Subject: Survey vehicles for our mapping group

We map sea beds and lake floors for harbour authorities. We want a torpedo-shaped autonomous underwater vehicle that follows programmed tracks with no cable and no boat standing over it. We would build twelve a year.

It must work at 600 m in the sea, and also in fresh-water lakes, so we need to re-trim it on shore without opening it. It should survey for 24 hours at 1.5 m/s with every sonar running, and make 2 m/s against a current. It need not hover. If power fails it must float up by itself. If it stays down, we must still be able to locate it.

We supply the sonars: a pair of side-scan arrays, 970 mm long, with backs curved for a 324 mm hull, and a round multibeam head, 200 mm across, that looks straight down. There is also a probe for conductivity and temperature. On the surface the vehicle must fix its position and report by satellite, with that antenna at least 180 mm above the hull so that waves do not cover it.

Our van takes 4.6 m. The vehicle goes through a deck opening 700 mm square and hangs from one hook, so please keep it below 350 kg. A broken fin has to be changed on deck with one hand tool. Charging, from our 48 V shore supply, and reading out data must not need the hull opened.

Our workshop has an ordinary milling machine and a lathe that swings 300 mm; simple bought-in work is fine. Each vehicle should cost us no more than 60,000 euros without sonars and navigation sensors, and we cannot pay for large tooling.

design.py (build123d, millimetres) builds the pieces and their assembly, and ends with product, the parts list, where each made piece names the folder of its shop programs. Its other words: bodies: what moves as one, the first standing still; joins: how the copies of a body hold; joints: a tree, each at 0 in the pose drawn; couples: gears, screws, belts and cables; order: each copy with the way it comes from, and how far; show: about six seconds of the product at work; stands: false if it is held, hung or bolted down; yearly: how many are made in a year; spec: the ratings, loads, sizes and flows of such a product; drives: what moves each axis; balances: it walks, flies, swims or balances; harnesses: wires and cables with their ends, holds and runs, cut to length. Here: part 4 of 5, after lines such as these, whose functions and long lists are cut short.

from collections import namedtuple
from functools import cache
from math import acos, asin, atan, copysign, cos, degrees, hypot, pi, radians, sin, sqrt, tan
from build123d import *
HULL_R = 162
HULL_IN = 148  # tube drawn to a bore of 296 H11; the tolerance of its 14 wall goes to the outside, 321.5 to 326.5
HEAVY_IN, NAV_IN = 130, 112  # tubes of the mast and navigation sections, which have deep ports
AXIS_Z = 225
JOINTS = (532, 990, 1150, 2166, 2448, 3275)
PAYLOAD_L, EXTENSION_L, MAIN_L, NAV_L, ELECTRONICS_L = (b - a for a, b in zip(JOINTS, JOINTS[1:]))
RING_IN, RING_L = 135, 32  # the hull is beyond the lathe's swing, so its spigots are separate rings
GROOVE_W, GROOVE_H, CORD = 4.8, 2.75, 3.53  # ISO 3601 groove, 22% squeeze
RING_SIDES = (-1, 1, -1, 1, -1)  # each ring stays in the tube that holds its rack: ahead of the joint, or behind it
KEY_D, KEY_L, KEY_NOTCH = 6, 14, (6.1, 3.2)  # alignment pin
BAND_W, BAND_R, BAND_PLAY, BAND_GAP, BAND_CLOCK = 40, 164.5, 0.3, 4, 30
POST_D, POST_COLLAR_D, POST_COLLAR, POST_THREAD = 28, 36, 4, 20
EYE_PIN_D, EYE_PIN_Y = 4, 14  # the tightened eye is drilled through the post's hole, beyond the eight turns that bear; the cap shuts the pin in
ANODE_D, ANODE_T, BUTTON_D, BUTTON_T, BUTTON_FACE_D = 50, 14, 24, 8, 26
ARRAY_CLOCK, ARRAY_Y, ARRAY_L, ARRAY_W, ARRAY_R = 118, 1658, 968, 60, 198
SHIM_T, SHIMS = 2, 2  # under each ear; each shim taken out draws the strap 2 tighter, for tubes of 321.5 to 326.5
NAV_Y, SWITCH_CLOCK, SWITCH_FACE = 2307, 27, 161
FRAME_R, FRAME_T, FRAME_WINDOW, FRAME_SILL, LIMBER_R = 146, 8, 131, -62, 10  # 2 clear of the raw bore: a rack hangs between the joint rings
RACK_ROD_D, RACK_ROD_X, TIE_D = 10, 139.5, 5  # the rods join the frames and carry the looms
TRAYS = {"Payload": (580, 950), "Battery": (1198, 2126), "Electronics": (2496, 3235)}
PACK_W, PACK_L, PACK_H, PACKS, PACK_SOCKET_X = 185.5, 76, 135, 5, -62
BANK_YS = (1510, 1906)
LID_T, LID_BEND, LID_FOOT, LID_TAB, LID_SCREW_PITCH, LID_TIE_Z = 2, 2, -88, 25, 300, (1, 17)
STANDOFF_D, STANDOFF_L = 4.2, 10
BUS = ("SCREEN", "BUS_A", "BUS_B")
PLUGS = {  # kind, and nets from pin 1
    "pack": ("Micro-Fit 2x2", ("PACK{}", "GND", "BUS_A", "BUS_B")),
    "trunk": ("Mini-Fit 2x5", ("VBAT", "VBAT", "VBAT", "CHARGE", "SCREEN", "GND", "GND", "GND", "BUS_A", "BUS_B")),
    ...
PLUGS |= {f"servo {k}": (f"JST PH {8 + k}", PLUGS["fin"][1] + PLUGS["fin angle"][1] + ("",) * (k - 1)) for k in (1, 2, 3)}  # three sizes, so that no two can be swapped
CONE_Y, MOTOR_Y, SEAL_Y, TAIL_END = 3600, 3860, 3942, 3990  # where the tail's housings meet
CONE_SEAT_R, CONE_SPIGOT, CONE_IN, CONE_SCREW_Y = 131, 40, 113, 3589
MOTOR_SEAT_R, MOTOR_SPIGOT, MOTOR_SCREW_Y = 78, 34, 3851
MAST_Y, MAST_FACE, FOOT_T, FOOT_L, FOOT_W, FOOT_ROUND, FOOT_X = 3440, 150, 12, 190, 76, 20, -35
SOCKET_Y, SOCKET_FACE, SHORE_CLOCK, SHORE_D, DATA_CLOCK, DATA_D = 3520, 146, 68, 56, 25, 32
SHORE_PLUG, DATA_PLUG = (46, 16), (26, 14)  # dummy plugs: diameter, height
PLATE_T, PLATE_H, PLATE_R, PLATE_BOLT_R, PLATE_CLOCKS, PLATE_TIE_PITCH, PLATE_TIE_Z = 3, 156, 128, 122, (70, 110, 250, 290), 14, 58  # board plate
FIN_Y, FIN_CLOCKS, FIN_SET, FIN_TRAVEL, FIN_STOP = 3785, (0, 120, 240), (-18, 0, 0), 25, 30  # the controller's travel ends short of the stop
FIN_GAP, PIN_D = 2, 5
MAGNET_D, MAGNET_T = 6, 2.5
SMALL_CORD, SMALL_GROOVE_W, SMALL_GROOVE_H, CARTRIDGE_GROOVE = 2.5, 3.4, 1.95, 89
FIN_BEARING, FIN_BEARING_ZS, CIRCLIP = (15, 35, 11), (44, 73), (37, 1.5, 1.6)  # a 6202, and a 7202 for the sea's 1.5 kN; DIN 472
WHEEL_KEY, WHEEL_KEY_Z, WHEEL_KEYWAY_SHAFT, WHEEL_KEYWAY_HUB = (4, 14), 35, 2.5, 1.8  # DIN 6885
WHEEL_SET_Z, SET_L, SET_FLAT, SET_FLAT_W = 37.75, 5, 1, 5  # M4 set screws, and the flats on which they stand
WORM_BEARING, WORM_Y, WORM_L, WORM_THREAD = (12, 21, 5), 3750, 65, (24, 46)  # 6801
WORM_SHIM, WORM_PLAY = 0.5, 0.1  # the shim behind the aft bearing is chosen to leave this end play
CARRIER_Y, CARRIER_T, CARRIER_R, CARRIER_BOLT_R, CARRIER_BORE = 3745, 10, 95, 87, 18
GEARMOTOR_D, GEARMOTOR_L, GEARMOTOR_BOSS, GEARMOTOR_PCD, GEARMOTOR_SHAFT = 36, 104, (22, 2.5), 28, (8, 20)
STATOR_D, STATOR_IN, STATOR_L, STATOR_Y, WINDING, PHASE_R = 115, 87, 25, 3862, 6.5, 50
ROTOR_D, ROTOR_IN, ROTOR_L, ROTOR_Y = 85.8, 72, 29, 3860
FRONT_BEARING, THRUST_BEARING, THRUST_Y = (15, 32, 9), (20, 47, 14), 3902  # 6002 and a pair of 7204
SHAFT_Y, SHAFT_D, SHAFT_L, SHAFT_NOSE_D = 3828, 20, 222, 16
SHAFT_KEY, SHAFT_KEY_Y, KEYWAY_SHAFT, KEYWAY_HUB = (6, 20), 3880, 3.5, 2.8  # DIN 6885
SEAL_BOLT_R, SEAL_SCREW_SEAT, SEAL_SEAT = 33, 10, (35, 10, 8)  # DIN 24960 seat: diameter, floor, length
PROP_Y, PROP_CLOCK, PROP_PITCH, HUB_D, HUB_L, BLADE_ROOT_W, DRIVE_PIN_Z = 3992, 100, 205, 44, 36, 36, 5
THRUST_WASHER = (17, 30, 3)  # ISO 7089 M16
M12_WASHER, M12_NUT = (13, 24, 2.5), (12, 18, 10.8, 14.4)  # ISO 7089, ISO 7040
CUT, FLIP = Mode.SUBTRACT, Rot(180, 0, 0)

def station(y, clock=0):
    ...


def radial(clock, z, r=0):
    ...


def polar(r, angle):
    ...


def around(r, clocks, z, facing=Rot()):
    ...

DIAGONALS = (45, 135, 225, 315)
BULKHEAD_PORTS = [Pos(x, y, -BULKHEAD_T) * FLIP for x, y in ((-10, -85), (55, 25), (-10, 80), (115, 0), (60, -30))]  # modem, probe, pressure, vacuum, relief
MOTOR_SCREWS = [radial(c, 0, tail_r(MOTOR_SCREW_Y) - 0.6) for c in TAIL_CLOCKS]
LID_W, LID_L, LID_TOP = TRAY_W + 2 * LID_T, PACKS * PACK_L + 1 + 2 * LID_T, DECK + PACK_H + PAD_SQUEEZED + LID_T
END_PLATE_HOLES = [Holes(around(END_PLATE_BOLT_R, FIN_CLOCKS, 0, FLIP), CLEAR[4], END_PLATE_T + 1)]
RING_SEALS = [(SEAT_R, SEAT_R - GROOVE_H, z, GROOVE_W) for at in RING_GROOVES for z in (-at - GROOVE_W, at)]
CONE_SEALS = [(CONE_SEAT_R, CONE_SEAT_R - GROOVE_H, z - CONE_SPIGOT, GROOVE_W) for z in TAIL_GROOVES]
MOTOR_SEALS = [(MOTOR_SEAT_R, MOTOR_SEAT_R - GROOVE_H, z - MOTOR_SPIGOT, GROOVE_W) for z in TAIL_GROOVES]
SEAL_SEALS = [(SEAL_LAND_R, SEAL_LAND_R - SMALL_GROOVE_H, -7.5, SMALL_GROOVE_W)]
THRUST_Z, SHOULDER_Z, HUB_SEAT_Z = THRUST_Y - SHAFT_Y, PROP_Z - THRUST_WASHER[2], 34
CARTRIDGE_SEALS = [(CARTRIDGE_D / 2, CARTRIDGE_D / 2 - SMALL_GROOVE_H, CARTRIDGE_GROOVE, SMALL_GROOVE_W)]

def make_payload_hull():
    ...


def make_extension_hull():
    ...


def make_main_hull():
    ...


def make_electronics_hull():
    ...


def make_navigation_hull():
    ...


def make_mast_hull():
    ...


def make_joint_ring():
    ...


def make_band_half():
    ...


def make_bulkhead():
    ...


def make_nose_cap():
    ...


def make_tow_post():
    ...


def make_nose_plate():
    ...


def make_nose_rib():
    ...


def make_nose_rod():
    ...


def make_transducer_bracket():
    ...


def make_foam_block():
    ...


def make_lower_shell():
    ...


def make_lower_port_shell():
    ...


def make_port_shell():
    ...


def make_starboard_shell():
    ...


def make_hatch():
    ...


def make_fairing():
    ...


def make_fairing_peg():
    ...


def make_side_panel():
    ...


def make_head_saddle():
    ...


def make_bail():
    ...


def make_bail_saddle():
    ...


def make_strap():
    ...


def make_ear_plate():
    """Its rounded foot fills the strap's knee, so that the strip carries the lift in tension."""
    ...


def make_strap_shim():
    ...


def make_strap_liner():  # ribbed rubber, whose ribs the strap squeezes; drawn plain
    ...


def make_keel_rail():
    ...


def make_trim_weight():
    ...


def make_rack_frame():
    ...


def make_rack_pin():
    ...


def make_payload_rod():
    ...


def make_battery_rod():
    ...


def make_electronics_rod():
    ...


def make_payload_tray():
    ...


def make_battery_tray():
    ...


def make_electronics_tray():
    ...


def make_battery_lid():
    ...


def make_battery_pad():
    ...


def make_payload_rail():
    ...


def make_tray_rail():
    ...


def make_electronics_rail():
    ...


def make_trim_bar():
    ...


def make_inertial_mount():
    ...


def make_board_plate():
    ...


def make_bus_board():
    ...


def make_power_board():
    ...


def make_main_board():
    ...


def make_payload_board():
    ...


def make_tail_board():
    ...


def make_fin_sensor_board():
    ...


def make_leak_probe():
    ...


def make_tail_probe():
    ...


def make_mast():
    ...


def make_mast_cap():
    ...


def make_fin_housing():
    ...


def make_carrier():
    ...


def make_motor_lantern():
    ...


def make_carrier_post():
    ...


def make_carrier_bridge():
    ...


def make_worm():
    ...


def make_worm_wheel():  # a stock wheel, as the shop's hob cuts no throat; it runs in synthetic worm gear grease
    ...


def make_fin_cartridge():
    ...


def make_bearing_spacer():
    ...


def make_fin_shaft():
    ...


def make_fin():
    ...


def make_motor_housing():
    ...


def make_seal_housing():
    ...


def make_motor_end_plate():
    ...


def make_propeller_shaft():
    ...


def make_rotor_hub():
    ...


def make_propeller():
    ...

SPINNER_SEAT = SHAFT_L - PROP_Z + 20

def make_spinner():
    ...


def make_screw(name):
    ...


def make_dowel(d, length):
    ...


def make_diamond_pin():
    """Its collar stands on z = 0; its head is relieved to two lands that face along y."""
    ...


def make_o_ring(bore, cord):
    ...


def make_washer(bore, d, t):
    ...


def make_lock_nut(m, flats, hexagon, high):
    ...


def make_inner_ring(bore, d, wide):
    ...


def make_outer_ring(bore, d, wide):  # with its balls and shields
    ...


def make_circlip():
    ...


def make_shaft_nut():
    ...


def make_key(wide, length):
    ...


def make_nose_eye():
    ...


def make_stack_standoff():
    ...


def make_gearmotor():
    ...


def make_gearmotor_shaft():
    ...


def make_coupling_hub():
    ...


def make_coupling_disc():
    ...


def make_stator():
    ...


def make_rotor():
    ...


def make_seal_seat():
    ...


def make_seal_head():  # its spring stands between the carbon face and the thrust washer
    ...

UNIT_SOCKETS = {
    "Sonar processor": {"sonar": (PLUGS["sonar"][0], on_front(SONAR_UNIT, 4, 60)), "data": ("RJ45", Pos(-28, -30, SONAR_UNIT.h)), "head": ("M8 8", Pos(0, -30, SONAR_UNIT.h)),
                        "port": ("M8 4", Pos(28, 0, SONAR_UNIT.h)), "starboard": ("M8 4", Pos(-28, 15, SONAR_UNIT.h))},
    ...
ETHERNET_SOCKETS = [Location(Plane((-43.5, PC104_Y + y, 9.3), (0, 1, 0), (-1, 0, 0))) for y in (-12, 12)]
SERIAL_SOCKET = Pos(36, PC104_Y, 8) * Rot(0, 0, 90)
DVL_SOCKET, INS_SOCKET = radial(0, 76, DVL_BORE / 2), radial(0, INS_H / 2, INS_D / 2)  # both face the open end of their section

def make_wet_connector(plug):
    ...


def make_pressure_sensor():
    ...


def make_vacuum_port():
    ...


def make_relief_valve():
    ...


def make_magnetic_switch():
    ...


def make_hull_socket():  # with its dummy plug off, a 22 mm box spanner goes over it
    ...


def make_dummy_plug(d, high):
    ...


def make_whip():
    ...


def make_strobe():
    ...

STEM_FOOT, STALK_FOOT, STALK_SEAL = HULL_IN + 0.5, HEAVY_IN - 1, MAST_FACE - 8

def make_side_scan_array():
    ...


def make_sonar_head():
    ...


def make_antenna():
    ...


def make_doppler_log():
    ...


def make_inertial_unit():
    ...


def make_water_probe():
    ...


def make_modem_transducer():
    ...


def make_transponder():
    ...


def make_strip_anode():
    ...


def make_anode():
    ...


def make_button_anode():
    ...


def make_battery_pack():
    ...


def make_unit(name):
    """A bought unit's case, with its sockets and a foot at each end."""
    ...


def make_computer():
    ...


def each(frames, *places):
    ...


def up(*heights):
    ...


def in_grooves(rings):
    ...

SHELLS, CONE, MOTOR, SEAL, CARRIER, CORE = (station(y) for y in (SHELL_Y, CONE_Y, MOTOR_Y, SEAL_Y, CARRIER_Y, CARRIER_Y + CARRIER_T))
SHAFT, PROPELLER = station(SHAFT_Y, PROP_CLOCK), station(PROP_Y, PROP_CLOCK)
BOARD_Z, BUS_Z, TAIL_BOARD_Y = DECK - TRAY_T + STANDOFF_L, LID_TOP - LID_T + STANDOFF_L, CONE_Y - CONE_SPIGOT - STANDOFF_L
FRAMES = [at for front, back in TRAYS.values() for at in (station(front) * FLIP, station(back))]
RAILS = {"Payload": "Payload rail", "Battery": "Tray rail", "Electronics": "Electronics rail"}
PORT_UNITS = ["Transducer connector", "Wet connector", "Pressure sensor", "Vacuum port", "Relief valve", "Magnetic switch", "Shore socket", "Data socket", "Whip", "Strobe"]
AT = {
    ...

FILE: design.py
    "Motor housing": [MOTOR], "Motor seal": each([MOTOR], *in_grooves(MOTOR_SEALS)), "Motor screw": each([station(MOTOR_SCREW_Y)], *MOTOR_SCREWS),
    "Motor end plate": each([MOTOR], *up(-MOTOR_SPIGOT)), "End plate screw": each([station(MOTOR_Y - MOTOR_SPIGOT)], *END_PLATE_HOLES[0].places),
    "Stator": [station(STATOR_Y)], "Rotor": [station(ROTOR_Y, PROP_CLOCK)], "Rotor hub": [station(ROTOR_Y, PROP_CLOCK)], "Shaft nut": [station(ROTOR_Y - 6, PROP_CLOCK)],
    "Propeller shaft": [SHAFT], "Shaft key": [SHAFT * radial(0, SHAFT_KEY_Y - SHAFT_Y, SHAFT_D / 2 - KEYWAY_SHAFT)],
    **dict.fromkeys(("Front bearing inner", "Front bearing outer"), [station(SHAFT_Y + 1)]),
    **dict.fromkeys(("Thrust bearing inner", "Thrust bearing outer"), each([station(THRUST_Y)], *up(0, THRUST_BEARING[2]))),
    "Seal housing": [SEAL], "Seal housing seal": each([SEAL], *in_grooves(SEAL_SEALS)), "Seal housing screw": each([SEAL], *around(SEAL_BOLT_R, DIAGONALS, SEAL_SCREW_SEAT)),
    "Seal seat": each([SEAL], *up(SEAL_SEAT[1])), "Seal head": each([SEAL], *up(SEAL_SEAT[1] + SEAL_SEAT[2])),
    "Thrust washer": each([SHAFT], *up(SHOULDER_Z)), "Propeller": [PROPELLER], "Drive pin": [PROPELLER * radial(90, DRIVE_PIN_Z, -18)],
    "Propeller washer": each([PROPELLER], *up(HUB_L)), "Propeller nut": each([PROPELLER], *up(HUB_L + M12_WASHER[2])),
    "Spinner": [PROPELLER], "Spinner screw": each([PROPELLER], *up(SPINNER_SEAT)),
}
AT["Anode screw"], AT["Button screw"] = each(AT["Anode"], *up(ANODE_T / 2)), each(AT["Button anode"], *up(BUTTON_T))

# All screws are A4 stainless. Wet threads are filled with insulating jointing paste, and dry ones in metal take medium threadlocker.
# The screws of anodes and fin cartridges sit in bare threads and seats, in zinc paste, and so bond each cartridge to its housing's anode.
SCREWS = {
    "Band screw": "ISO4762 M6x30", "Cap screw": "ISO4762 M6x90", "Rod screw": "ISO10642 M8x35", "Shell screw": "ISO10642 M5x16", "Transducer screw": "ISO4762 M5x16",
    "Peg screw": "ISO4762 M5x20", "Panel screw": "ISO4762 M5x25", "Head screw": "ISO4762 M5x50", "Array screw": "ISO4762 M5x25", "Bail bolt": "ISO4017 M10x65",
    "Frame screw": "ISO4762 M5x16", "Rack screw": "ISO10642 M5x16", "Tray screw": "ISO4762 M5x10", "Keel screw": "ISO10642 M3x12", "Lid screw": "ISO4762 M3x5", "Board screw": "ISO7045 M3x6",
    "Probe screw": "ISO7045 M3x8", "Unit screw": "ISO4762 M3x6", "Doppler screw": "ISO4762 M6x20", "Mount screw": "ISO10642 M5x25", "Inertial screw": "ISO4762 M4x14",
    "Mast screw": "ISO10642 M6x25", "Cone screw": "ISO10642 M6x25", "Plate screw": "ISO4762 M4x10", "Carrier screw": "ISO4762 M5x20", "Post screw": "ISO4762 M6x20",
    "Sensor screw": "ISO7045 M2.5x6", "Gearmotor screw": "ISO4762 M3x50", "Worm set screw": f"ISO4026 M4x{SET_L}", "Cartridge screw": "ISO10642 M4x14", "Motor screw": "ISO10642 M5x25",
    "End plate screw": "ISO4762 M4x20", "Seal housing screw": "ISO4762 M5x20", "Spinner screw": "ISO4762 M5x30", "Anode screw": "ISO4762 M6x16",
    "Bracket screw": "ISO4762 M5x20", "Strip screw": "ISO10642 M5x20", "Rail screw": "ISO10642 M5x20", "Weight screw": "ISO10642 M6x25",
    "Ring screw": "ISO4762 M4x6", "Fin screw": "ISO10642 M4x20", "Wheel set screw": f"ISO4026 M4x{SET_L}", "Button screw": "ISO10642 M5x16", "Transponder screw": "ISO4762 M5x20",
}
DOWELS = {"Joint pin": (KEY_D, KEY_L), "Bulkhead pin": (KEY_D, 8), "Mount dowel": (4, 28), "Carrier dowel": (4, 12), "Eye pin": (EYE_PIN_D, 26), "Stop pin": (PIN_D, 24), "Drive pin": (5, 36)}
PISTON_RINGS = {"Joint seal": (287, CORD, RING_SEALS), "Cone seal": (251, CORD, CONE_SEALS), "Motor seal": (147, CORD, MOTOR_SEALS),
                "Cartridge seal": (37, SMALL_CORD, CARTRIDGE_SEALS), "Seal housing seal": (42, SMALL_CORD, SEAL_SEALS)}  # free bore, cord, and the grooves, whose roots stretch it by 2 to 3%
O_RINGS = {"Doppler seal": (118, CORD), "Rotary seal": (17.5, SMALL_CORD), "Stem seal": (12.5, 2), "Port seal": (15.6, 1.78)}  # all nitrile, 70 Shore A
FITTED_RINGS = O_RINGS | {name: (2 * seats[0][1], cord) for name, (_, cord, seats) in PISTON_RINGS.items()}


def placed(name, piece=None):
    piece = piece or (make_screw(SCREWS[name]) if name in SCREWS else make_dowel(*DOWELS[name]) if name in DOWELS else make_o_ring(*FITTED_RINGS[name]))
    return [at * piece for at in AT[name]]


if __name__ == "__main__":
    assembly = Compound(children=[
        *placed("Payload hull", make_payload_hull()),  # Payload hull
        *placed("Extension hull", make_extension_hull()),  # Extension hull
        *placed("Main hull", make_main_hull()),  # Main hull
        *placed("Navigation hull", make_navigation_hull()),  # Navigation hull
        *placed("Electronics hull", make_electronics_hull()),  # Electronics hull
        *placed("Mast hull", make_mast_hull()),  # Mast hull
        *placed("Bulkhead", make_bulkhead()),  # Bulkhead
        *placed("Joint ring", make_joint_ring()),  # Joint ring
        *placed("Ring screw"),  # Ring screw
        *placed("Joint seal"),  # Joint seal
        *placed("Joint pin"),  # Joint pin
        *placed("Bulkhead pin"),  # Bulkhead pin
        *placed("Band half", make_band_half()),  # Band half
        *placed("Band screw"),  # Band screw
        *placed("Nose cap", make_nose_cap()),  # Nose cap
        *placed("Tow post", make_tow_post()),  # Tow post
        *placed("Cap washer", make_washer(6.4, 12, 1.6)),  # Cap washer
        *placed("Cap screw"),  # Cap screw
        *placed("Nose eye", make_nose_eye()),  # Nose eye
        *placed("Eye pin"),  # Eye pin
        *placed("Tow washer", make_washer(*M12_WASHER)),  # Tow washer
        *placed("Tow nut", make_lock_nut(*M12_NUT)),  # Tow nut
        *placed("Nose plate", make_nose_plate()),  # Nose plate
        *placed("Nose rib", make_nose_rib()),  # Nose rib
        *placed("Foam block", make_foam_block()),  # Foam block
        *placed("Nose rod", make_nose_rod()),  # Nose rod
        *placed("Rod screw"),  # Rod screw
        *placed("Port shell", make_port_shell()),  # Port shell
        *placed("Starboard shell", make_starboard_shell()),  # Starboard shell
        *placed("Lower shell", make_lower_shell()),  # Lower shell
        *placed("Lower port shell", make_lower_port_shell()),  # Lower port shell
        *placed("Hatch", make_hatch()),  # Hatch
        *placed("Shell screw"),  # Shell screw
        *placed("Water probe", make_water_probe()),  # Water probe
        *placed("Modem transducer", make_modem_transducer()),  # Modem transducer
        *placed("Transducer screw"),  # Transducer screw
        *placed("Transducer bracket", make_transducer_bracket()),  # Transducer bracket
        *placed("Bracket screw"),  # Bracket screw
        *placed("Transponder", make_transponder()),  # Transponder
        *placed("Transponder screw"),  # Transponder screw
        *placed("Transducer connector", make_wet_connector("M8 3")),  # Transducer connector
        *placed("Wet connector", make_wet_connector("M8 4")),  # Wet connector
        *placed("Pressure sensor", make_pressure_sensor()),  # Pressure sensor
        *placed("Vacuum port", make_vacuum_port()),  # Vacuum port
        *placed("Relief valve", make_relief_valve()),  # Relief valve
        *placed("Magnetic switch", make_magnetic_switch()),  # Magnetic switch
        *placed("Shore socket", make_hull_socket()),  # Shore socket
        *placed("Data socket", make_hull_socket()),  # Data socket
        *placed("Shore plug", make_dummy_plug(*SHORE_PLUG)),  # Shore plug
        *placed("Data plug", make_dummy_plug(*DATA_PLUG)),  # Data plug
        *placed("Whip", make_whip()),  # Whip
        *placed("Strobe", make_strobe()),  # Strobe
        *placed("Port seal"),  # Port seal
        *placed("Anode", make_anode()),  # Anode
        *placed("Button anode", make_button_anode()),  # Button anode
        *placed("Button screw"),  # Button screw
        *placed("Strip anode", make_strip_anode()),  # Strip anode
        *placed("Strip screw"),  # Strip screw
        *placed("Keel rail", make_keel_rail()),  # Keel rail
        *placed("Rail screw"),  # Rail screw
        *placed("Trim weight", make_trim_weight()),  # Trim weight
        *placed("Weight screw"),  # Weight screw
        *placed("Fairing", make_fairing()),  # Fairing
        *placed("Fairing peg", make_fairing_peg()),  # Fairing peg
        *placed("Peg screw"),  # Peg screw
        *placed("Side panel", make_side_panel()),  # Side panel
        *placed("Panel screw"),  # Panel screw
        *placed("Head saddle", make_head_saddle()),  # Head saddle
        *placed("Sonar head", make_sonar_head()),  # Sonar head
        *placed("Head screw"),  # Head screw
        *placed("Side scan array", make_side_scan_array()),  # Side scan array
        *placed("Array screw"),  # Array screw
        *placed("Stem seal"),  # Stem seal
        *placed("Strap", make_strap()),  # Strap
        *placed("Strap liner", make_strap_liner()),  # Strap liner
        *placed("Bail", make_bail()),  # Bail
        *placed("Bail saddle", make_bail_saddle()),  # Bail saddle
        *placed("Ear plate", make_ear_plate()),  # Ear plate
        *placed("Strap shim", make_strap_shim()),  # Strap shim
        *placed("Bail bolt"),  # Bail bolt
        *placed("Bail nut", make_lock_nut(10, 16, 8.4, 11.4)),  # Bail nut
        *placed("Rack frame", make_rack_frame()),  # Rack frame
        *placed("Rack screw"),  # Rack screw
        *placed("Rack pin", make_rack_pin()),  # Rack pin
        *placed("Payload rod", make_payload_rod()),  # Payload rod
        *placed("Battery rod", make_battery_rod()),  # Battery rod
        *placed("Electronics rod", make_electronics_rod()),  # Electronics rod
        *placed("Frame screw"),  # Frame screw
        *placed("Payload tray", make_payload_tray()),  # Payload tray
        *placed("Battery tray", make_battery_tray()),  # Battery tray
        *placed("Electronics tray", make_electronics_tray()),  # Electronics tray
        *placed("Tray screw"),  # Tray screw
        *placed("Tray rail", make_tray_rail()),  # Tray rail
        *placed("Payload rail", make_payload_rail()),  # Payload rail
        *placed("Electronics rail", make_electronics_rail()),  # Electronics rail
        *placed("Trim bar", make_trim_bar()),  # Trim bar
        *placed("Keel screw"),  # Keel screw
        *placed("Battery pack", make_battery_pack()),  # Battery pack
        *placed("Battery pad", make_battery_pad()),  # Battery pad
        *placed("Battery lid", make_battery_lid()),  # Battery lid
        *placed("Lid screw"),  # Lid screw
        *placed("Payload board", make_payload_board()),  # Payload board
        *placed("Bus board", make_bus_board()),  # Bus board
        *placed("Power board", make_power_board()),  # Power board
        *placed("Main board", make_main_board()),  # Main board
        *placed("Tail board", make_tail_board()),  # Tail board
        *placed("Standoff", make_washer(3, STANDOFF_D, STANDOFF_L)),  # Standoff
        *placed("Board screw"),  # Board screw
        *placed("Stack spacer", make_stack_standoff()),  # Stack spacer
        *placed("Computer", make_computer()),  # Computer
        *placed("Leak probe", make_leak_probe()),  # Leak probe
        *placed("Probe screw"),  # Probe screw
        *placed("Sonar processor", make_unit("Sonar processor")),  # Sonar processor
        *placed("Acoustic modem", make_unit("Acoustic modem")),  # Acoustic modem
        *placed("Radio", make_unit("Radio")),  # Radio
        *placed("Reserve battery", make_unit("Reserve battery")),  # Reserve battery
        *placed("Charger", make_unit("Charger")),  # Charger
        *placed("Unit screw"),  # Unit screw
        *placed("Doppler log", make_doppler_log()),  # Doppler log
        *placed("Doppler seal"),  # Doppler seal
        *placed("Doppler screw"),  # Doppler screw
        *placed("Inertial mount", make_inertial_mount()),  # Inertial mount
        *placed("Mount screw"),  # Mount screw
        *placed("Mount dowel"),  # Mount dowel
        *placed("Diamond pin", make_diamond_pin()),  # Diamond pin
        *placed("Inertial unit", make_inertial_unit()),  # Inertial unit
        *placed("Inertial screw"),  # Inertial screw
        *placed("Mast", make_mast()),  # Mast
        *placed("Antenna", make_antenna()),  # Antenna
        *placed("Mast cap", make_mast_cap()),  # Mast cap
        *placed("Mast screw"),  # Mast screw
        *placed("Fin housing", make_fin_housing()),  # Fin housing
        *placed("Cone seal"),  # Cone seal
        *placed("Cone screw"),  # Cone screw
        *placed("Board plate", make_board_plate()),  # Board plate
        *placed("Plate screw"),  # Plate screw
        *placed("Carrier", make_carrier()),  # Carrier
        *placed("Carrier post", make_carrier_post()),  # Carrier post
        *placed("Carrier bridge", make_carrier_bridge()),  # Carrier bridge
        *placed("Carrier screw"),  # Carrier screw
        *placed("Post screw"),  # Post screw
        *placed("Carrier dowel"),  # Carrier dowel
        *placed("Fin sensor board", make_fin_sensor_board()),  # Fin sensor board
        *placed("Tail probe", make_tail_probe()),  # Tail probe
        *placed("Sensor screw"),  # Sensor screw
        *placed("Gearmotor", make_gearmotor()),  # Gearmotor
        *placed("Gearmotor shaft", make_gearmotor_shaft()),  # Gearmotor shaft
        *placed("Gearmotor screw"),  # Gearmotor screw
        *placed("Motor lantern", make_motor_lantern()),  # Motor lantern
        *placed("Coupling hub", make_coupling_hub()),  # Coupling hub
        *placed("Coupling disc", make_coupling_disc()),  # Coupling disc
        *placed("Worm", make_worm()),  # Worm
        *placed("Worm set screw"),  # Worm set screw
        *placed("Worm shim", make_washer(CARRIER_BORE, WORM_BEARING[1] - 0.2, WORM_SHIM)),  # Worm shim
        *placed("Worm bearing inner", make_inner_ring(*WORM_BEARING)),  # Worm bearing inner
        *placed("Worm bearing outer", make_outer_ring(*WORM_BEARING)),  # Worm bearing outer
        *placed("Fin cartridge", make_fin_cartridge()),  # Fin cartridge
        *placed("Cartridge screw"),  # Cartridge screw
        *placed("Cartridge seal"),  # Cartridge seal
        *placed("Rotary seal"),  # Rotary seal
        *placed("Fin bearing inner", make_inner_ring(*FIN_BEARING)),  # Fin bearing inner
        *placed("Fin bearing outer", make_outer_ring(*FIN_BEARING)),  # Fin bearing outer
        *placed("Fin thrust bearing inner", make_inner_ring(*FIN_BEARING)),  # Fin thrust bearing inner
        *placed("Fin thrust bearing outer", make_outer_ring(*FIN_BEARING)),  # Fin thrust bearing outer
        *placed("Bearing spacer", make_bearing_spacer()),  # Bearing spacer
        *placed("Circlip", make_circlip()),  # Circlip
        *placed("Fin", make_fin()),  # Fin
        *placed("Fin shaft", make_fin_shaft()),  # Fin shaft
        *placed("Worm wheel", make_worm_wheel()),  # Worm wheel
        *placed("Sensor magnet", make_washer(0, MAGNET_D, MAGNET_T)),  # Sensor magnet
        *placed("Wheel key", make_key(*WHEEL_KEY)),  # Wheel key
        *placed("Wheel set screw"),  # Wheel set screw
        *placed("Stop pin"),  # Stop pin
        *placed("Fin screw"),  # Fin screw
        *placed("Motor housing", make_motor_housing()),  # Motor housing
        *placed("Motor seal"),  # Motor seal
        *placed("Motor screw"),  # Motor screw
        *placed("Motor end plate", make_motor_end_plate()),  # Motor end plate
        *placed("End plate screw"),  # End plate screw
        *placed("Stator", make_stator()),  # Stator
        *placed("Rotor", make_rotor()),  # Rotor
        *placed("Rotor hub", make_rotor_hub()),  # Rotor hub
        *placed("Shaft nut", make_shaft_nut()),  # Shaft nut
        *placed("Propeller shaft", make_propeller_shaft()),  # Propeller shaft
        *placed("Shaft key", make_key(*SHAFT_KEY)),  # Shaft key
        *placed("Front bearing inner", make_inner_ring(*FRONT_BEARING)),  # Front bearing inner
        *placed("Front bearing outer", make_outer_ring(*FRONT_BEARING)),  # Front bearing outer
        *placed("Thrust bearing inner", make_inner_ring(*THRUST_BEARING)),  # Thrust bearing inner
        *placed("Thrust bearing outer", make_outer_ring(*THRUST_BEARING)),  # Thrust bearing outer
        *placed("Seal housing", make_seal_housing()),  # Seal housing
        *placed("Seal housing seal"),  # Seal housing seal
        *placed("Seal housing screw"),  # Seal housing screw
        *placed("Seal seat", make_seal_seat()),  # Seal seat
        *placed("Seal head", make_seal_head()),  # Seal head
        *placed("Thrust washer", make_washer(*THRUST_WASHER)),  # Thrust washer
        *placed("Propeller", make_propeller()),  # Propeller
        *placed("Drive pin"),  # Drive pin
        *placed("Propeller washer", make_washer(*M12_WASHER)),  # Propeller washer
        *placed("Propeller nut", make_lock_nut(*M12_NUT)),  # Propeller nut
        *placed("Spinner", make_spinner()),  # Spinner
        *placed("Spinner screw"),  # Spinner screw
        *placed("Anode screw"),  # Anode screw
    ])


# ================================================================ order of assembly, from the tail forward
FORE, AFT, UP, DOWN = [0, -1, 0], [0, 1, 0], [0, 0, 1], [0, 0, -1]
FIN_NAMES = ("rudder", "port fin", "starboard fin")


def outward(clock):
    return [sin(radians(clock)), 0, cos(radians(clock))]


def copies(name, *numbers):
    return [f"{name}-{k}" for k in numbers or range(1, len(AT[name]) + 1)]


def between(name, front, back):
    return [c for c, at in zip(copies(name), AT[name]) if front <= at.position.Y <= back]


def put(names, way=None, travel=40, **more):
    return {"put": [names] if isinstance(names, str) else names, **({"from": way, "travel": travel} if way else {}), **more}


def fit(names, travel=40, sense=1):
    """Steps that bring each copy in along its own axis."""
    ways = {}
    for copy in names:
        name, _, k = copy.rpartition("-")
        ways.setdefault(tuple(round(sense * v, 6) + 0.0 for v in AT[name][int(k) - 1].z_axis.direction), []).append(copy)
    return [put(some, list(way), travel) for way, some in ways.items()]


def group(name, *steps):
    return {"group": name, "steps": list(steps)}


def bearing(name, k):
    return [f"{name} bearing inner-{k}", f"{name} bearing outer-{k}"]


def port(*units):
    return [step for unit in units for step in (*fit(copies("Port seal", PORT_UNITS.index(unit) + 1)), *fit(copies(unit), 70))]


def ring(k, way=FORE):
    """Joint k's ring, with its pin and seals."""
    y = JOINTS[k]
    return [group(f"ring {k}", put(f"Joint ring-{k}"), put(between("Joint seal", y - RING_L, y), FORE), put(between("Joint seal", y, y + RING_L), AFT), *fit(copies("Joint pin", k))), put(f"@ring {k}", way, 60)]


def keep(k):
    """The screws that keep joint k's ring in its tube."""
    return fit(between("Ring screw", JOINTS[k] - RING_L, JOINTS[k] + RING_L))


def strap(k, way, travel):
    return [put(f"Strap liner-{k}", way, travel), put(f"Bail saddle-{k}", UP), put(f"Strap-{k}", way, travel)]


def array(k):
    return [group(f"array {k}", put(f"Side scan array-{k}"), *fit(copies("Stem seal", k + 1), sense=-1)), put(f"@array {k}", outward((3 - 2 * k) * ARRAY_CLOCK))]


def band(k):
    return [put(f"Band half-{2 * k + 1}", outward(BAND_CLOCK + 90), 180), put(f"Band half-{2 * k + 2}", outward(BAND_CLOCK + 270), 180), *fit(between("Band screw", JOINTS[k] - BAND_W, JOINTS[k] + BAND_W), 80)]


def rack(k, name, *steps, own_ring=()):
    """A rack is screwed to the ring behind it: on the vehicle, where a stand carries its front frame until the tube takes it, or with own_ring on the bench."""
    front, back = TRAYS[name]
    within = lambda piece: between(piece, front - 2 * FRAME_T, back + FRAME_T)
    keel = within("Trim bar") + copies(RAILS[name])
    return [group(name + " rack", put(name + " tray-1"), *([] if name == "Battery" else [put(within("Standoff"), DOWN, 60)]), put(f"Rack frame-{2 * k - 1}", FORE), put(f"Rack frame-{2 * k}", AFT), *fit(within("Tray screw")),
                  put(copies(name + " rod"), UP), *fit(within("Rack screw")), *fit(within("Rack pin")),
                  put(keel, DOWN, 60), *fit(within("Keel screw")), put(f"Leak probe-{k}", FORE), *fit(within("Probe screw")), *steps, *fit(within("Board screw") + within("Unit screw"))),
            put(f"@{name} rack", None if own_ring else FORE, 60), *own_ring, *fit(within("Frame screw")[:2], 20), *fit(within("Frame screw")[2:], 20)]


def bank(k):
    y = BANK_YS[k - 1]
    return [*[put(pack, UP, 60) for pack in between("Battery pack", y - LID_L / 2, y + LID_L / 2)],
            group(f"lid {k}", put(f"Battery lid-{k}"), put(between("Standoff", y - LID_L / 2, y + LID_L / 2), DOWN, 150), put(copies("Battery pad", 2 * k - 1, 2 * k), DOWN, 150)), put(f"@lid {k}", UP, 150),
            *fit(between("Lid screw", y - LID_L / 2, y + LID_L / 2)), put(f"Bus board-{k}", UP)]


def worm(k):
    """Each hub is screwed to its own shaft first; the coupling then slides together inside the lantern."""
    return [group(f"worm {k}", put(f"Worm-{k}"), put(bearing("Worm", 2 * k - 1), FORE), put(bearing("Worm", 2 * k), AFT)), put(f"@worm {k}", AFT),
            put(f"Coupling hub-{2 * k}", FORE), *fit(copies("Worm set screw", 2 * k), 8)]


def gearmotor(k):
    return [put(f"Coupling disc-{k}", FORE), put(f"Motor lantern-{k}", FORE),
            group(f"gearmotor {k}", put([f"Gearmotor-{k}", f"Gearmotor shaft-{k}"]), put(f"Coupling hub-{2 * k - 1}", AFT), *fit(copies("Worm set screw", 2 * k - 1), 8)), put(f"@gearmotor {k}", FORE)]


def cartridge(k):
    """The wheel is brought in from aft and held in mesh while shaft and key slide into it; a long hexagon key reaches its set screw from aft."""
    out, inward, aside = (outward(FIN_CLOCKS[k - 1] + turn) for turn in (0, 180, -90))
    return [group(f"cartridge {k}", put(f"Fin cartridge-{k}"), put(copies("Rotary seal", 2 * k - 1, 2 * k), out), put(f"Cartridge seal-{k}", inward, 60),
                  group(f"fin shaft {k}", put(f"Fin shaft-{k}"), *[put(part, inward, 80) for part in (f"Sensor magnet-{k}", bearing("Fin thrust", k), f"Bearing spacer-{k}", bearing("Fin", k))], *fit(copies("Wheel key", k))),
                  put(f"@fin shaft {k}", inward, 170), put(f"Circlip-{k}", inward), *fit(copies("Stop pin", k))),
            put(f"Worm wheel-{k}", path=[[12 * v for v in aside], [10 * v for v in out], [0, 110, 0]]), put(f"@cartridge {k}", out, 100), *fit(copies("Wheel set screw", k), 10)]


ORDER = [
    put("Fin housing-1"), put("Carrier dowel-5", FORE, 210),
    group("carrier", put("Carrier-1"), *worm(1), *worm(2), *worm(3), *gearmotor(1), *gearmotor(2), *gearmotor(3), *fit(copies("Gearmotor screw"), 120),
          group("post", put("Carrier post-1"), put(copies("Carrier dowel", 1, 2), FORE), put(copies("Carrier dowel", 3, 4), AFT), *fit(copies("Fin sensor board")), *fit(copies("Sensor screw")[:6])),
          put("Tail probe-1", AFT), *fit(copies("Sensor screw")[6:]), put("@post", AFT, 80), put("Post screw-1", FORE, 140),
          group("bridge", put("Carrier bridge-1"), put(copies("Worm shim"), FORE)), put("@bridge", AFT), put("Post screw-2", AFT)),
    put("@carrier", FORE, 280), put(copies("Carrier screw"), FORE, 220),
    *cartridge(1), *cartridge(2), *cartridge(3), *fit(copies("Cartridge screw")),
    group("thruster", put("Motor housing-1"), put("Stator-1", FORE, 80),
          group("shaft", put("Propeller shaft-1"), put(bearing("Thrust", 2), FORE, 110), put(bearing("Thrust", 1), FORE, 110), *fit(copies("Shaft key"))), put("@shaft", AFT, 130),
          group("seal housing", put("Seal housing-1"), put("Seal housing seal-1", FORE), put("Seal seat-1", AFT, 50)), put("@seal housing", AFT, 130), put(copies("Seal housing screw"), AFT, 70),
          group("rotor", put("Rotor hub-1"), put("Rotor-1", FORE)), put("@rotor", FORE, 90), put("Shaft nut-1", FORE, 50), put(bearing("Front", 1), FORE),
          put("Motor end plate-1", FORE), *fit(copies("End plate screw")), put(copies("Motor seal"), FORE), put("Seal head-1", AFT, 100)),
    put("@thruster", AFT, 60), *fit(copies("Motor screw")), *port("Strobe"),
    group("board plate", put("Board plate-1"), put(between("Standoff", JOINTS[5], CONE_Y), AFT)), put("@board plate", FORE), *fit(copies("Plate screw")),
    put("Tail board-1", FORE), *fit(between("Board screw", JOINTS[5], CONE_Y)), put(copies("Cone seal"), FORE),
    put("Mast hull-1", FORE, 80), *fit(copies("Cone screw")), *port("Shore socket", "Data socket", "Whip"), *fit(["Shore plug-1", "Data plug-1"]),
    group("mast", put("Mast-1"), put("Antenna-1", UP, 280), put("Mast cap-1", UP), put("Stem seal-4", DOWN)), put("@mast", UP, 240), *fit(copies("Mast screw")),
    group("electronics section", put("Electronics hull-1"), *strap(2, FORE, 100),
          group("electronics", *rack(3, "Electronics", put(["Power board-1", "Main board-1", "Radio-1", "Reserve battery-1", "Charger-1"], UP, 60), put(copies("Stack spacer"), UP), put("Computer-1", UP),
                                     own_ring=ring(5, AFT))), put("@electronics", AFT, ELECTRONICS_L), *keep(5), *ring(4), *keep(4)),
    put("@electronics section", FORE, 60), *band(5),
    group("navigator", put("Doppler log-1"), put("Doppler seal-1", UP, 90),
          group("mount", put("Inertial mount-1"), put("Mount dowel-1", UP), put("Diamond pin-1", DOWN), put("Diamond pin-2", UP)),
          put("@mount", UP), *fit(copies("Mount screw")), put("Inertial unit-1", UP), *fit(copies("Inertial screw"), 120)),
    put("Navigation hull-1", FORE, 60), *band(4), *port("Magnetic switch"), put("@navigator", DOWN, 240), *fit(copies("Doppler screw")),
    group("main section", put("Main hull-1"), *strap(1, AFT, 340), *array(1), *array(2), *fit(copies("Array screw"), 50),
          group("battery", *rack(2, "Battery", *bank(1), *bank(2), own_ring=ring(3, AFT))), put("@battery", AFT, MAIN_L), *keep(3), *ring(2), *keep(2)),  # it slides in on its rails
    put("@main section", FORE, 60), *band(3), put("Extension hull-1", FORE, 60), *band(2), *ring(1),
    *rack(1, "Payload", put(["Payload board-1", "Sonar processor-1", "Acoustic modem-1"], UP, 60)),
    put("Payload hull-1", FORE, PAYLOAD_L), *keep(1), *band(1), put("Fairing-1", FORE, PAYLOAD_L), *fit(copies("Fairing peg")), *fit(copies("Peg screw")),
    *fit(copies("Strip anode")), *fit(copies("Strip screw")), *fit(copies("Side panel")), *fit(copies("Panel screw")),
    put("Head saddle-1", DOWN, 70), group("sonar head", put("Sonar head-1"), put("Stem seal-1", UP)), put("@sonar head", DOWN, 60), *fit(copies("Head screw"), 80),
    group("bulkhead", put("Bulkhead-1"), put("Bulkhead pin-1", AFT), put(copies("Joint seal", 1, 2), AFT), *port(*PORT_UNITS[:len(BULKHEAD_PORTS)])),
    put("@bulkhead", FORE, 60), *band(0), *fit(copies("Anode") + copies("Button anode")), *fit(copies("Anode screw") + copies("Button screw")), put(copies("Nose rod"), FORE),
    group("nose rib", put("Nose rib-1"), put("Transducer bracket-1", AFT), *fit(copies("Bracket screw")), put("Modem transducer-1", DOWN), *fit(copies("Transducer screw"), 90),
          put("Transponder-1", AFT), *fit(copies("Transponder screw"), 120)), put("@nose rib", FORE, 310), put("Foam block-1", FORE, 240),
    group("nose plate", put("Nose plate-1"), put("Water probe-1", AFT, 110)), put("@nose plate", FORE, 100), *fit(copies("Rod screw")),
    put("Nose cap-1", FORE, 100), *fit(copies("Cap washer")), *fit(copies("Cap screw"), 110),
    group("tow post", put("Tow post-1"), put("Nose eye-1", FORE), *fit(copies("Eye pin"))), put("@tow post", FORE, 140),
    *[put(name, path=[[0, POST_THREAD + 1, 0], [0, 0, -HULL_R]]) for name in ("Tow washer-1", "Tow nut-1")],
    *[put(shell, outward(c), 60) for shell, c in (("Lower port shell-1", 100), ("Lower shell-1", 260), ("Port shell-1", 45), ("Starboard shell-1", 315), ("Hatch-1", 0))], *fit(copies("Shell screw")),
    put("Bail-1", UP, 80), *[put(copies("Strap shim")[4 * k:4 * k + 4], UP, 80) for k in range(SHIMS)], *fit(copies("Ear plate")), *fit(copies("Bail bolt")), *fit(copies("Bail nut")),
    *fit(copies("Fin"), 130), *fit(copies("Fin screw")), put("Thrust washer-1", AFT, 70), *fit(copies("Drive pin")),
    *[put(name + "-1", AFT, 70) for name in ("Propeller", "Propeller washer", "Propeller nut", "Spinner", "Spinner screw")],
    *[step for name in ("Keel rail", "Rail screw", "Trim weight", "Weight screw") for step in fit(copies(name))],
]


def pairs(first, second, how):
    """Joins each copy of the first piece to its copy of the second."""
    many = len(AT[first]) // len(AT[second])
    return [[c, f"{second}-{k // many + 1}", how] for k, c in enumerate(copies(first))]


HULLS = ["Bulkhead-1", "Payload hull-1", "Extension hull-1", "Main hull-1", "Navigation hull-1", "Electronics hull-1", "Mast hull-1"]

STANDOFF_SHEETS = [("Payload tray-1", *TRAYS["Payload"]), *[(f"Battery lid-{k + 1}", y - LID_L / 2, y + LID_L / 2) for k, y in enumerate(BANK_YS)],
                   ("Electronics tray-1", *TRAYS["Electronics"]), ("Board plate-1", JOINTS[5], CONE_Y)]
JOINS = [
    *[[f"Band half-{2 * k + half}", HULLS[k + side], "clamp"] for k in range(len(JOINTS)) for half in (1, 2) for side in (0, 1)],
    *[[c, sheet, "press"] for sheet, front, back in STANDOFF_SHEETS for c in between("Standoff", front, back)],  # self-clinching: knurl and undercut are not drawn
    *pairs("Strap", "Strap liner", "clamp"), ["Strap liner-1", "Main hull-1", "glue"], ["Strap liner-2", "Electronics hull-1", "glue"], *pairs("Battery pad", "Battery lid", "glue"),  # self-adhesive strip
    *[[c, seat, "press"] for seat, y in zip(["Bulkhead-1", *copies("Joint ring")], JOINTS) for c in between("Joint seal", y - RING_L, y + RING_L)],  # stretched into their grooves
    *pairs("Cone seal", "Fin housing", "press"), *pairs("Motor seal", "Motor housing", "press"),  # O-rings, stretched likewise
    *pairs("Joint pin", "Joint ring", "press"), *pairs("Bulkhead pin", "Bulkhead", "press"), *pairs("Mount dowel", "Inertial mount", "press"), *pairs("Diamond pin", "Inertial mount", "press"),
    *[[c, "Carrier post-1", "press"] for c in copies("Carrier dowel", 1, 2, 3, 4)], ["Carrier dowel-5", "Fin housing-1", "press"],
    *pairs("Worm bearing inner", "Worm", "press"), *pairs("Fin bearing inner", "Fin shaft", "press"), *pairs("Fin thrust bearing inner", "Fin shaft", "press"),  # the outer rings slide into H7 seats, and are shut in
    *pairs("Eye pin", "Tow post", "press"), *pairs("Stop pin", "Fin shaft", "press"), *pairs("Sensor magnet", "Fin shaft", "glue"),
    *pairs("Stator", "Motor housing", "glue"), *pairs("Rotor", "Rotor hub", "glue"), *pairs("Thrust bearing inner", "Propeller shaft", "press"), *pairs("Front bearing inner", "Propeller shaft", "press"),
    *pairs("Seal seat", "Seal housing", "press"), *pairs("Seal head", "Propeller shaft", "press"),  # each grips by its own rubber
    *pairs("Drive pin", "Propeller shaft", "press"), *pairs("Mast cap", "Mast", "glue"), *pairs("Antenna", "Mast", "glue"),
]


# ================================================================ wiring
# VBAT     29 V, 25 A   ten packs, each behind a 5 A fuse and a diode; a 20 A fuse on each bus board; bank leads, battery trunk
# SHORE    48 V, 6 A    shore leads, 8 A fuse and the guard's charge switch on the power board, charger
# CHARGE   33.6 V, 8 A  from the charger, which ends at 0.5 A; battery trunk; each pack takes 1 A at most through its limiter and a diode
# DRIVE    29 V, 17 A   propeller only: its switch and 30 A time-lag fuse on the power board, drive leads of 6 mm2; the tail board cuts off at a mean of 25 A
# STEER    29 V, 4.7 A  fins, and the tail board's own 12 and 5 V: its switch and 7.5 A fuse on the power board, steering leads
# +24V     2.3 A, +12V 0.6 A, +5V 1.5 A   converters on the power board, board link
# RESERVE  7.2 V, 0.4 A   reserve battery, 2 A fuse and switch on the main board: guard controller, radio and strobe
# TOP_UP   12 V, 0.4 A  charges the reserve and runs the guard from shore power, on or off, and from the hotel rail; board link, reserve lead
# Propeller motor, 17 A (14 A rms in each phase), 40 A for 2 s: bridge on the tail board, phase leads; Hall sensors: Hall lead
# Fin gearmotors, 1.5 A, their encoders and the angle sensors: a DRV8871 each on the tail board, fin leads; the worms need no brake
# Stop: one reed of the switch lets the hotel rails and the reserve come on, the other DRIVE and STEER; an open switch lead shuts them off
# Leak probes: guard controller, leak leads, the tail's by the aft signal loom; inertial unit and Doppler log: serial ports, navigation leads
# Sonar: Ethernet in the spine; modem, water probe, depth sensor: payload board, spine; antennas: radio, antenna and whip leads
# RS-485: a screened twisted pair, terminated on the tail and payload boards, biased and earthed on the main board; the packs hang on a stub
# The emergency transponder has its own cell, and no wire
COLOURS = ("white", "yellow", "green", "blue", "violet", "grey", "orange", "brown")
PLUG_REACH = 20  # the plug pairs lie in the open mouths of the rings that stay with the main and electronics sections
FORE_PARTING_Y, PARTING_Y, TAIL_PARTING_Y = (JOINTS[k] - RING_SIDES[k - 1] * PLUG_REACH for k in (2, 3, 5))
HARNESSES = []


def spot(x, y, z):
    return [x, y, AXIS_Z + z]


def by_clock(clock, y, r):
    return spot(polar(r, clock)[1], y, polar(r, clock)[0])


def on_board(copy, ref, **more):
    return {"board": copy, "ref": f"J{ref}", **more}


def on_unit(copy, by, mouth, **more):
    name, _, k = copy.rpartition("-")
    at = AT[name][int(k) - 1] * mouth
    return {"on": copy, "by": by, "at": list(at.position), "out": list(at.z_axis.direction), "row": list(at.x_axis.direction), **more}


def on_case(name, socket, **more):
    return on_unit(name + "-1", *UNIT_SOCKETS[name][socket], **more)


def inner_end(z):
    return Pos(0, 0, z) * FLIP


def tie(copy, at, **more):
    return {"tie": copy, "at": at, "along": AFT, **more}


def rod_ties(rack, side, ys, d, turn=0):
    """Ties along a rack's rod, named by their stations; turn lifts the bundle from the rod's inner side toward its top."""
    inward, above = polar((RACK_ROD_D + d) / 2, turn)
    return {f"at{y}": tie(f"{rack} rod-{1 if side > 0 else 2}", spot(side * (RACK_ROD_X - inward), y, above), after=f"@{rack} rack") for y in ys}


def laced(ys):
    return [step for y in ys for step in (abs(ys.step) + 1, f"at{y}")][1:]


def taped(k, d):
    return {"by": "tape", "on": f"Rack frame-{k}", "at": spot(-25, (FRAMES[k - 1] * Pos(0, 0, FRAME_T / 2)).position.Y, FRAME_SILL + d / 2), "along": AFT}


def ring_tape(k, clock, d, aft=0):
    return {"by": "tape", "on": f"Joint ring-{k}", "at": by_clock(clock, JOINTS[k] + aft, RING_IN - d / 2), "along": AFT}


def motor_tie(k, turn, back, d):
    return tie(f"Gearmotor-{k}", list((AT["Gearmotor"][k - 1] * Pos(*polar((GEARMOTOR_D + d) / 2, turn), -back)).position))


def lid_tie(k, end, side, d):
    return tie(f"Battery lid-{k}", spot(side * (LID_W + d) / 2, BANK_YS[k - 1] + end * LID_SCREW_PITCH / 2, sum(LID_TIE_Z) / 2), after="@Battery rack")


def plate_tie(k, side, d):
    return tie("Board plate-1", spot(k * PLATE_TIE_PITCH, CONE_Y - CONE_SPIGOT + d / 2, side * PLATE_TIE_Z), along=UP, after="Tail board-1")


def bight(clock, y, r=115):
    """The middle of a service loop, which lets a joint open far enough for a hand."""
    return by_clock(clock, y, r)


def past_frame(k, clock):
    """A bow inward, clear of a frame's cut edge."""
    return by_clock(clock, (FRAMES[k - 1] * Pos(0, 0, FRAME_T / 2)).position.Y, FRAME_WINDOW - 20)


INLINE = {name: (f"Joint ring-{k}", spot(7 - RING_IN, y, 0), spot(11 - RING_IN, y, 22)) for name, k, y in (("fore", 2, FORE_PARTING_Y), ("aft", 3, PARTING_Y))}


def inline(name, out, other, **more):
    """One side of the two plug pairs at which the spine parts."""
    copy, *places = INLINE[name]
    return {end: {"on": copy, "by": by, "at": at, "out": out, "row": UP, "mates": f"{other}.{end}", **more} for end, by, at in zip((name, name + "_data"), (PLUGS["forward"][0], "RJ45"), places)}


def battery_plug(out, other):
    return {"on": "Joint ring-3", "by": "Mini-Fit 2x10", "at": spot(RING_IN - 8, PARTING_Y, 0), "out": out, "row": UP, "mates": other + ".joint", **AT_JOINT}


TAIL_PAIRS = {"drive": 105, "steer": 90, "shore": 72, "tail": 262, "data": 280, "satellite": 300, "wifi": 315}  # clock angles


def tail_plug(name, out, mate, kind=None, **more):
    """One side of a plug pair at the tail's band."""
    clock = TAIL_PAIRS[name]
    return {"on": "Joint ring-5", "by": kind or PLUGS[name][0], "at": by_clock(clock, TAIL_PARTING_Y, RING_IN - 9), "out": out, "row": outward(clock + 90), "mates": mate, "after": "@electronics section", **more}


def tails(hold, name, length):
    return [{"via": [hold, length, name]}, {"via": [hold, length - 18, name + "_data"]}]


def over_edge(x, side, reach=25):
    """From the board plate's back round its edge to a socket."""
    return [spot(x, TAIL_BOARD_Y, side * (PLATE_H / 2 + 15)), spot(x, TAIL_BOARD_Y - reach, side * PLATE_H / 2)]


def wires(plug, first, second, size, amps, signal=None, tag="", other=None, skip=0):
    """Pin to pin; other is the plug at the second end, if its nets have other names; skip: the pins before them at the first."""
    found = []
    for pin, (net, far) in enumerate(zip(PLUGS[plug][1], PLUGS[other or plug][1]), 1):
        net, far = net.format(tag), far.format("" if other else tag)
        power = net.endswith("V") and not net.startswith("HALL") or net.startswith(("GND", "VBAT", "PACK", "SHORE", "CHARGE", "TOP_UP", "RESERVE", "STROBE", "MOTOR", "PHASE")) or net in ("DRIVE", "STEER")
        power = power and not net.endswith(("_ON", "_SENSE"))
        colour = "black" if net == "GND" else "red" if power and not net.startswith(("PHASE", "MOTOR", "STROBE")) else COLOURS[pin % len(COLOURS)]
        if net and not (net in BUS and "SCREEN" in PLUGS[plug][1]):
            found.append([net if net == far else f"{net}>{far}", f"{first}.{pin + skip}", f"{second}.{pin}", f"{size if power else signal or size} {colour}", amps if power else 0.02])
    return found


def cable(kind, d, first, second):
    return {"kind": kind, "d": d, "from": first, "to": second}


def bus_pair(plug, first, second, skip=0):
    """The RS-485 pair of a plug, with its screen."""
    pins = [PLUGS[plug][1].index(net) + 1 for net in BUS]
    return {**cable("3x0.22 screened twisted-pair cable", 3.2, first, second), "cores": [[net, str(pin + skip), str(pin), colour, 0.02] for net, pin, colour in zip(BUS, pins, ("grey", "white", "blue"))]}


def harness(name, after, ends, runs, wires=(), holds=None, cables=(), cover=None):
    HARNESSES.append({"name": name, "after": after, "ends": ends, "holds": holds or {}, "wires": list(wires), "cables": list(cables),
                      "runs": [{"via": run, "cover": cover} if cover and isinstance(run, list) else run for run in runs]})


FINE, THIN, MEDIUM, THICK = "AWG26 PTFE", "AWG24 PTFE", "AWG20 PTFE", "AWG16 silicone"
SENSOR_CABLE, WET_CABLE, ETHERNET = "4x0.14 screened cable", "4x0.25 subsea cable", "Cat6 slim cable"
IN_PAYLOAD, IN_TAIL = {"after": "@Payload rack"}, {"after": "Tail board-1"}
AT_JOINT = {"after": "@main section"}


def cores(nets, kind, d, first, second, amps=0.5):
    return {**cable(kind, d, first, second), "cores": [[net, str(pin), str(pin), colour, amps if pin < 3 else 0.02] for pin, (net, colour) in enumerate(zip(nets, ("red", "black", "white", "green", "orange", "blue")), 1)]}


for k in range(2 * PACKS):
    bus, n = f"Bus board-{k // PACKS + 1}", k % PACKS + 1
    harness(f"Pack lead {k + 1}", bus, {"bus": on_board(bus, n, keyed="any pack may take any input"), "pack": on_unit(f"Battery pack-{k + 1}", PLUGS["pack"][0], Pos(PACK_SOCKET_X, 0, PACK_H) * Rot(0, 0, -90))},
            [["bus", 90, "pack"]], wires("pack", "bus", "pack", MEDIUM, 2.5, THIN, n), cover="twisted")

TRUNK_ENDS = [(f"bank{k + 1}", k * len(PLUGS["trunk"][1])) for k in (0, 1)]
TRUNK = [wire for end, skip in TRUNK_ENDS for wire in wires("trunk", "joint", end, "AWG16 PTFE", 4.2, skip=skip)]
TRUNK_PAIRS = [bus_pair("trunk", "joint", end, skip) for end, skip in TRUNK_ENDS]
harness("Bank leads", "@Battery rack", {"bank1": on_board("Bus board-1", 6), "bank2": on_board("Bus board-2", 6), "joint": battery_plug(FORE, "Battery trunk")},
        [["bank1", 205, "lid1", 100, "lid2", 305, "lid3"], ["bank2", 205, "lid3"], ["lid3", 130, "joint"]], TRUNK,
        {"lid1": lid_tie(1, 1, 1, 8.4), "lid2": lid_tie(2, -1, 1, 8.4), "lid3": lid_tie(2, 1, 1, 11.5)}, TRUNK_PAIRS, "braid")
harness("Battery trunk", "@Electronics rack", {"joint": battery_plug(AFT, "Bank leads"), **{f"bank{k}": on_board("Power board-1", k, keyed="either bank may take either input") for k in (1, 2)}},
        [["joint", 480, bight(5, 2330), "at2520"], ["at2520", 125, "bank1"], ["at2520", 145, "bank2"]], TRUNK, rod_ties("Electronics", 1, [2520], 11.5), TRUNK_PAIRS, "braid")

DRIVE_RUN, SHORE_RUN, NAV_RUN = range(2780, 3200, 130), range(2720, 3200, 115), range(2680, 2550, -90)
DATA_RUN, SIGNAL_RUN = range(2960, 3210, 110), range(3020, 3200, 140)
DRIVE_WIRE, STEER_WIRE = ("6 mm2 silicone", 25), ("AWG18 silicone", 4.7)
harness("Drive lead", "@Electronics rack", {"power": on_board("Power board-1", 3), "steering": on_board("Power board-1", 8),
                                            "drive": tail_plug("drive", FORE, "Tail drive lead.joint"), "steer": tail_plug("steer", FORE, "Tail steering lead.joint")},
        [["power", 135, *laced(DRIVE_RUN), 115, "drive"], ["steering", 150, "at2780"], ["at3170", 120, "steer"]],
        wires("drive", "power", "drive", *DRIVE_WIRE) + wires("steer", "steering", "steer", *STEER_WIRE), rod_ties("Electronics", 1, DRIVE_RUN, 11, -25), cover="braid")
harness("Tail drive lead", "Tail board-1", {"joint": tail_plug("drive", AFT, "Drive lead.drive"), "tail": on_board("Tail board-1", 1)},
        [["joint", 450, bight(190, 3410, 95), "tail"]], wires("drive", "joint", "tail", *DRIVE_WIRE), cover="braid")
harness("Tail steering lead", "Tail board-1", {"joint": tail_plug("steer", AFT, "Drive lead.steer"), "tail": on_board("Tail board-1", 10)},
        [["joint", 450, bight(215, 3410, 75), "tail"]], wires("steer", "joint", "tail", *STEER_WIRE), cover="twisted")
harness("Shore lead", "@Electronics rack", {"inlet": on_board("Power board-1", 4), "switch": on_board("Power board-1", 9), "charger": on_case("Charger", "charger"), "joint": tail_plug("shore", FORE, "Shore socket lead.joint")},
        [["inlet", 130, *laced(SHORE_RUN), 115, "joint"], ["switch", 150, "at2720"], ["at3065", 150, "charger"]], wires("shore", "inlet", "joint", THICK, 6) + wires("charger", "switch", "charger", THICK, 8),
        rod_ties("Electronics", 1, SHORE_RUN, 9.5, 60), cover="braid")
harness("Shore socket lead", "Shore socket-1", {"joint": tail_plug("shore", AFT, "Shore lead.joint", fitted_in_place=True), "shore": on_unit("Shore socket-1", "lead", inner_end(HEAVY_IN - SOCKET_FACE - 1), pitch=3)},
        [["joint", 420, bight(290, 3410, 35), "shore"]], wires("shore", "joint", "shore", THICK, 6), cover="braid")

harness("Aft signal loom", "@Electronics rack", {"main": on_board("Main board-1", 5), "joint": tail_plug("tail", FORE, "Tail signal loom.joint")}, [["main", 125, *laced(SIGNAL_RUN), 135, "joint"]],
        wires("tail", "main", "joint", THIN, 0.1), rod_ties("Electronics", -1, SIGNAL_RUN, 5.5, -60), [bus_pair("tail", "main", "joint")], "braid")
harness("Tail signal loom", "Tail board-1", {"joint": tail_plug("tail", AFT, "Aft signal loom.joint"), "tail": on_board("Tail board-1", 4)}, [["joint", 450, bight(200, 3410, 125), "tail"]],
        wires("tail", "joint", "tail", THIN, 0.1), None, [bus_pair("tail", "joint", "tail")], "braid")

harness("Data lead", "@Electronics rack", {"computer": on_unit("Computer-1", "RJ45", ETHERNET_SOCKETS[1], keyed="labelled"), "joint": tail_plug("data", FORE, "Data socket lead.joint", "RJ45")},
        [["computer", 125, *laced(DATA_RUN), 100, "joint"]], (), rod_ties("Electronics", -1, DATA_RUN, 4.2), [cable(ETHERNET, 4, "computer", "joint")])
harness("Data socket lead", "Data socket-1", {"joint": tail_plug("data", AFT, "Data lead.joint", "RJ45", fitted_in_place=True), "data": on_unit("Data socket-1", "lead", inner_end(HEAVY_IN - SOCKET_FACE - 1))},
        [["joint", 490, bight(200, 3460, 55), "data"]], cables=[cable(ETHERNET, 4, "joint", "data")])
for name, band_name, foot, (near, far), loop in (("Antenna", "satellite", STALK_FOOT, (235, 380), bight(200, 3370, 20)), ("Whip", "wifi", HEAVY_IN - MAST_FACE - 1, (255, 460), bight(255, 3450, 90))):
    keyed = {"keyed": "WiFi has reverse polarity"}
    harness(name + " jumper", "@Electronics rack", {"radio": on_case("Radio", band_name, **keyed), "joint": tail_plug(band_name, FORE, name + " lead.joint", "SMA", **keyed)},
            [["radio", near, "joint"]], cables=[cable("RG316 coax", 2.5, "radio", "joint")])
    harness(name + " lead", "@mast", {"joint": tail_plug(band_name, AFT, name + " jumper.joint", "SMA", **keyed), "aerial": on_unit(name + "-1", "lead", inner_end(foot))},
            [["joint", far, loop, "aerial"]], cables=[cable("RG316 coax", 2.5, "joint", "aerial")])

AFT_RUN, MIDDLE_RUN, FORE_RUN, SPINE_D = range(2740, 2560, -85), range(2050, 1250, -130), range(780, 900, 80), 8.2
harness("Aft spine", "@Electronics rack",
        {"main": on_board("Main board-1", 2), "computer": on_unit("Computer-1", "RJ45", ETHERNET_SOCKETS[0], keyed="labelled"), **inline("aft", AFT, "Middle spine", **AT_JOINT)},
        [["main", 145, *laced(AFT_RUN), 130, past_frame(5, 270), "ring", 330, bight(335, 2380), "fork"], {"via": ["computer", 210, "at2740"]}, *tails("fork", "aft", 105)],
        wires("forward", "main", "aft", MEDIUM, 1.6, THIN),
        {**rod_ties("Electronics", -1, AFT_RUN, SPINE_D), "ring": {**ring_tape(4, 270, SPINE_D), "after": "@ring 4"}, "fork": {"at": by_clock(277, PARTING_Y + 110, 122), "along": AFT}},
        [cable(ETHERNET, 4, "computer", "aft_data"), bus_pair("forward", "main", "aft")], "braid")
harness("Middle spine", "@Battery rack", {**inline("aft", FORE, "Aft spine", **AT_JOINT), **inline("fore", AFT, "Forward spine", **IN_PAYLOAD)},
        [laced(MIDDLE_RUN), *tails("at1270", "fore", 141), *tails("at2050", "aft", 137)], wires("forward", "aft", "fore", MEDIUM, 1.6, THIN),
        rod_ties("Battery", -1, MIDDLE_RUN, SPINE_D), [cable(ETHERNET, 4, "aft_data", "fore_data"), bus_pair("forward", "aft", "fore")], "braid")
harness("Forward spine", "@Payload rack", {"payload": on_board("Payload board-1", 1), "sonar": on_case("Sonar processor", "data"), **inline("fore", FORE, "Middle spine")},
        [["payload", 145, *laced(FORE_RUN), 370, bight(350, 940, 105), "fork"], {"via": ["at780", 230, "sonar"]}, *tails("fork", "fore", 105)], wires("forward", "fore", "payload", MEDIUM, 1.6, THIN),
        {**rod_ties("Payload", -1, FORE_RUN, SPINE_D), "fork": {"at": by_clock(277, FORE_PARTING_Y - 110, 122), "along": AFT}},
        [cable(ETHERNET, 4, "fore_data", "sonar"), bus_pair("forward", "fore", "payload")], "braid")

harness("Navigation leads", "@Electronics rack",
        {"port1": on_board("Main board-1", 3), "port2": on_board("Main board-1", 4),
         "inertial": on_unit("Inertial unit-1", "M12 4", INS_SOCKET, after="@navigator", keyed="A-coded"), "doppler": on_unit("Doppler log-1", "M12 4", DVL_SOCKET, after="@navigator", keyed="B-coded")},
        [["port1", 170, "at2680"], ["port2", 185, "at2680"], laced(NAV_RUN), ["at2590", 515, spot(75, NAV_Y, 5), spot(45, 2180, 5), "inertial"], ["at2590", 530, spot(80, NAV_Y, -40), spot(45, 2170, -60), "doppler"]],
        (), rod_ties("Electronics", 1, NAV_RUN, 8, -40),
        [cores(PLUGS["inertial"][1], SENSOR_CABLE, 4.2, "port1", "inertial"), cores(PLUGS["doppler"][1], SENSOR_CABLE, 4.2, "port2", "doppler")])

harness("Switch lead", "@Electronics rack", {"power": on_board("Power board-1", 5), "switch": on_unit("Magnetic switch-1", "M8 3", inner_end(HULL_IN - SWITCH_FACE - 1), after="@navigator")},
        [["power", 225, "ring", 320, bight(110, 2380, 90), "switch"]], wires("switch", "power", "switch", THIN, 0.02),
        {"ring": {**ring_tape(4, 60, 2.4), "after": "@ring 4"}}, cover="twisted")
harness("Board link", "Computer-1", {"power": on_board("Power board-1", 7), "main": on_board("Main board-1", 1)}, [["power", 90, "main"]], wires("link", "power", "main", MEDIUM, 2.3, THIN),
        None, [bus_pair("link", "power", "main")], "braid")
harness("Serial lead", "Computer-1", {"main": on_board("Main board-1", 8), "computer": on_unit("Computer-1", PLUGS["serial"][0], SERIAL_SOCKET)}, [["main", 55, "computer"]], wires("serial", "main", "computer", FINE, 0.02))
harness("Radio lead", "Computer-1", {"main": on_board("Main board-1", 6), "radio": on_case("Radio", "radio")}, [["main", 90, "radio"]], wires("radio", "main", "radio", THIN, 0.3), cover="twisted")
harness("Reserve lead", "Computer-1", {"main": on_board("Main board-1", 7), "battery": on_case("Reserve battery", "reserve")}, [["main", 90, "battery"]], wires("reserve", "main", "battery", THIN, 0.4), cover="twisted")
harness("Sonar supply", "Payload board-1", {"board": on_board("Payload board-1", 2), "sonar": on_case("Sonar processor", "sonar")}, [["board", 95, "sonar"]], wires("sonar", "board", "sonar", MEDIUM, 1.3), cover="twisted")
harness("Modem lead", "Payload board-1", {"board": on_board("Payload board-1", 3), "modem": on_case("Acoustic modem", "modem")}, [["board", 95, "modem"]], wires("modem", "board", "modem", THIN, 0.4), cover="twisted")

EITHER_WAY, LEAK_RUN = {"keyed": "the lead may go either way round"}, range(790, 950, 135)
harness("Leak lead 1", "Payload board-1", {"board": on_board("Payload board-1", 6), "probe": on_board("Leak probe-1", 1)}, [["board", 105, "sill", 75, "probe"]],
        wires("leak", "board", "probe", FINE, 0.02, tag=1, other="leak"), {"sill": taped(1, 2)}, cover="twisted")
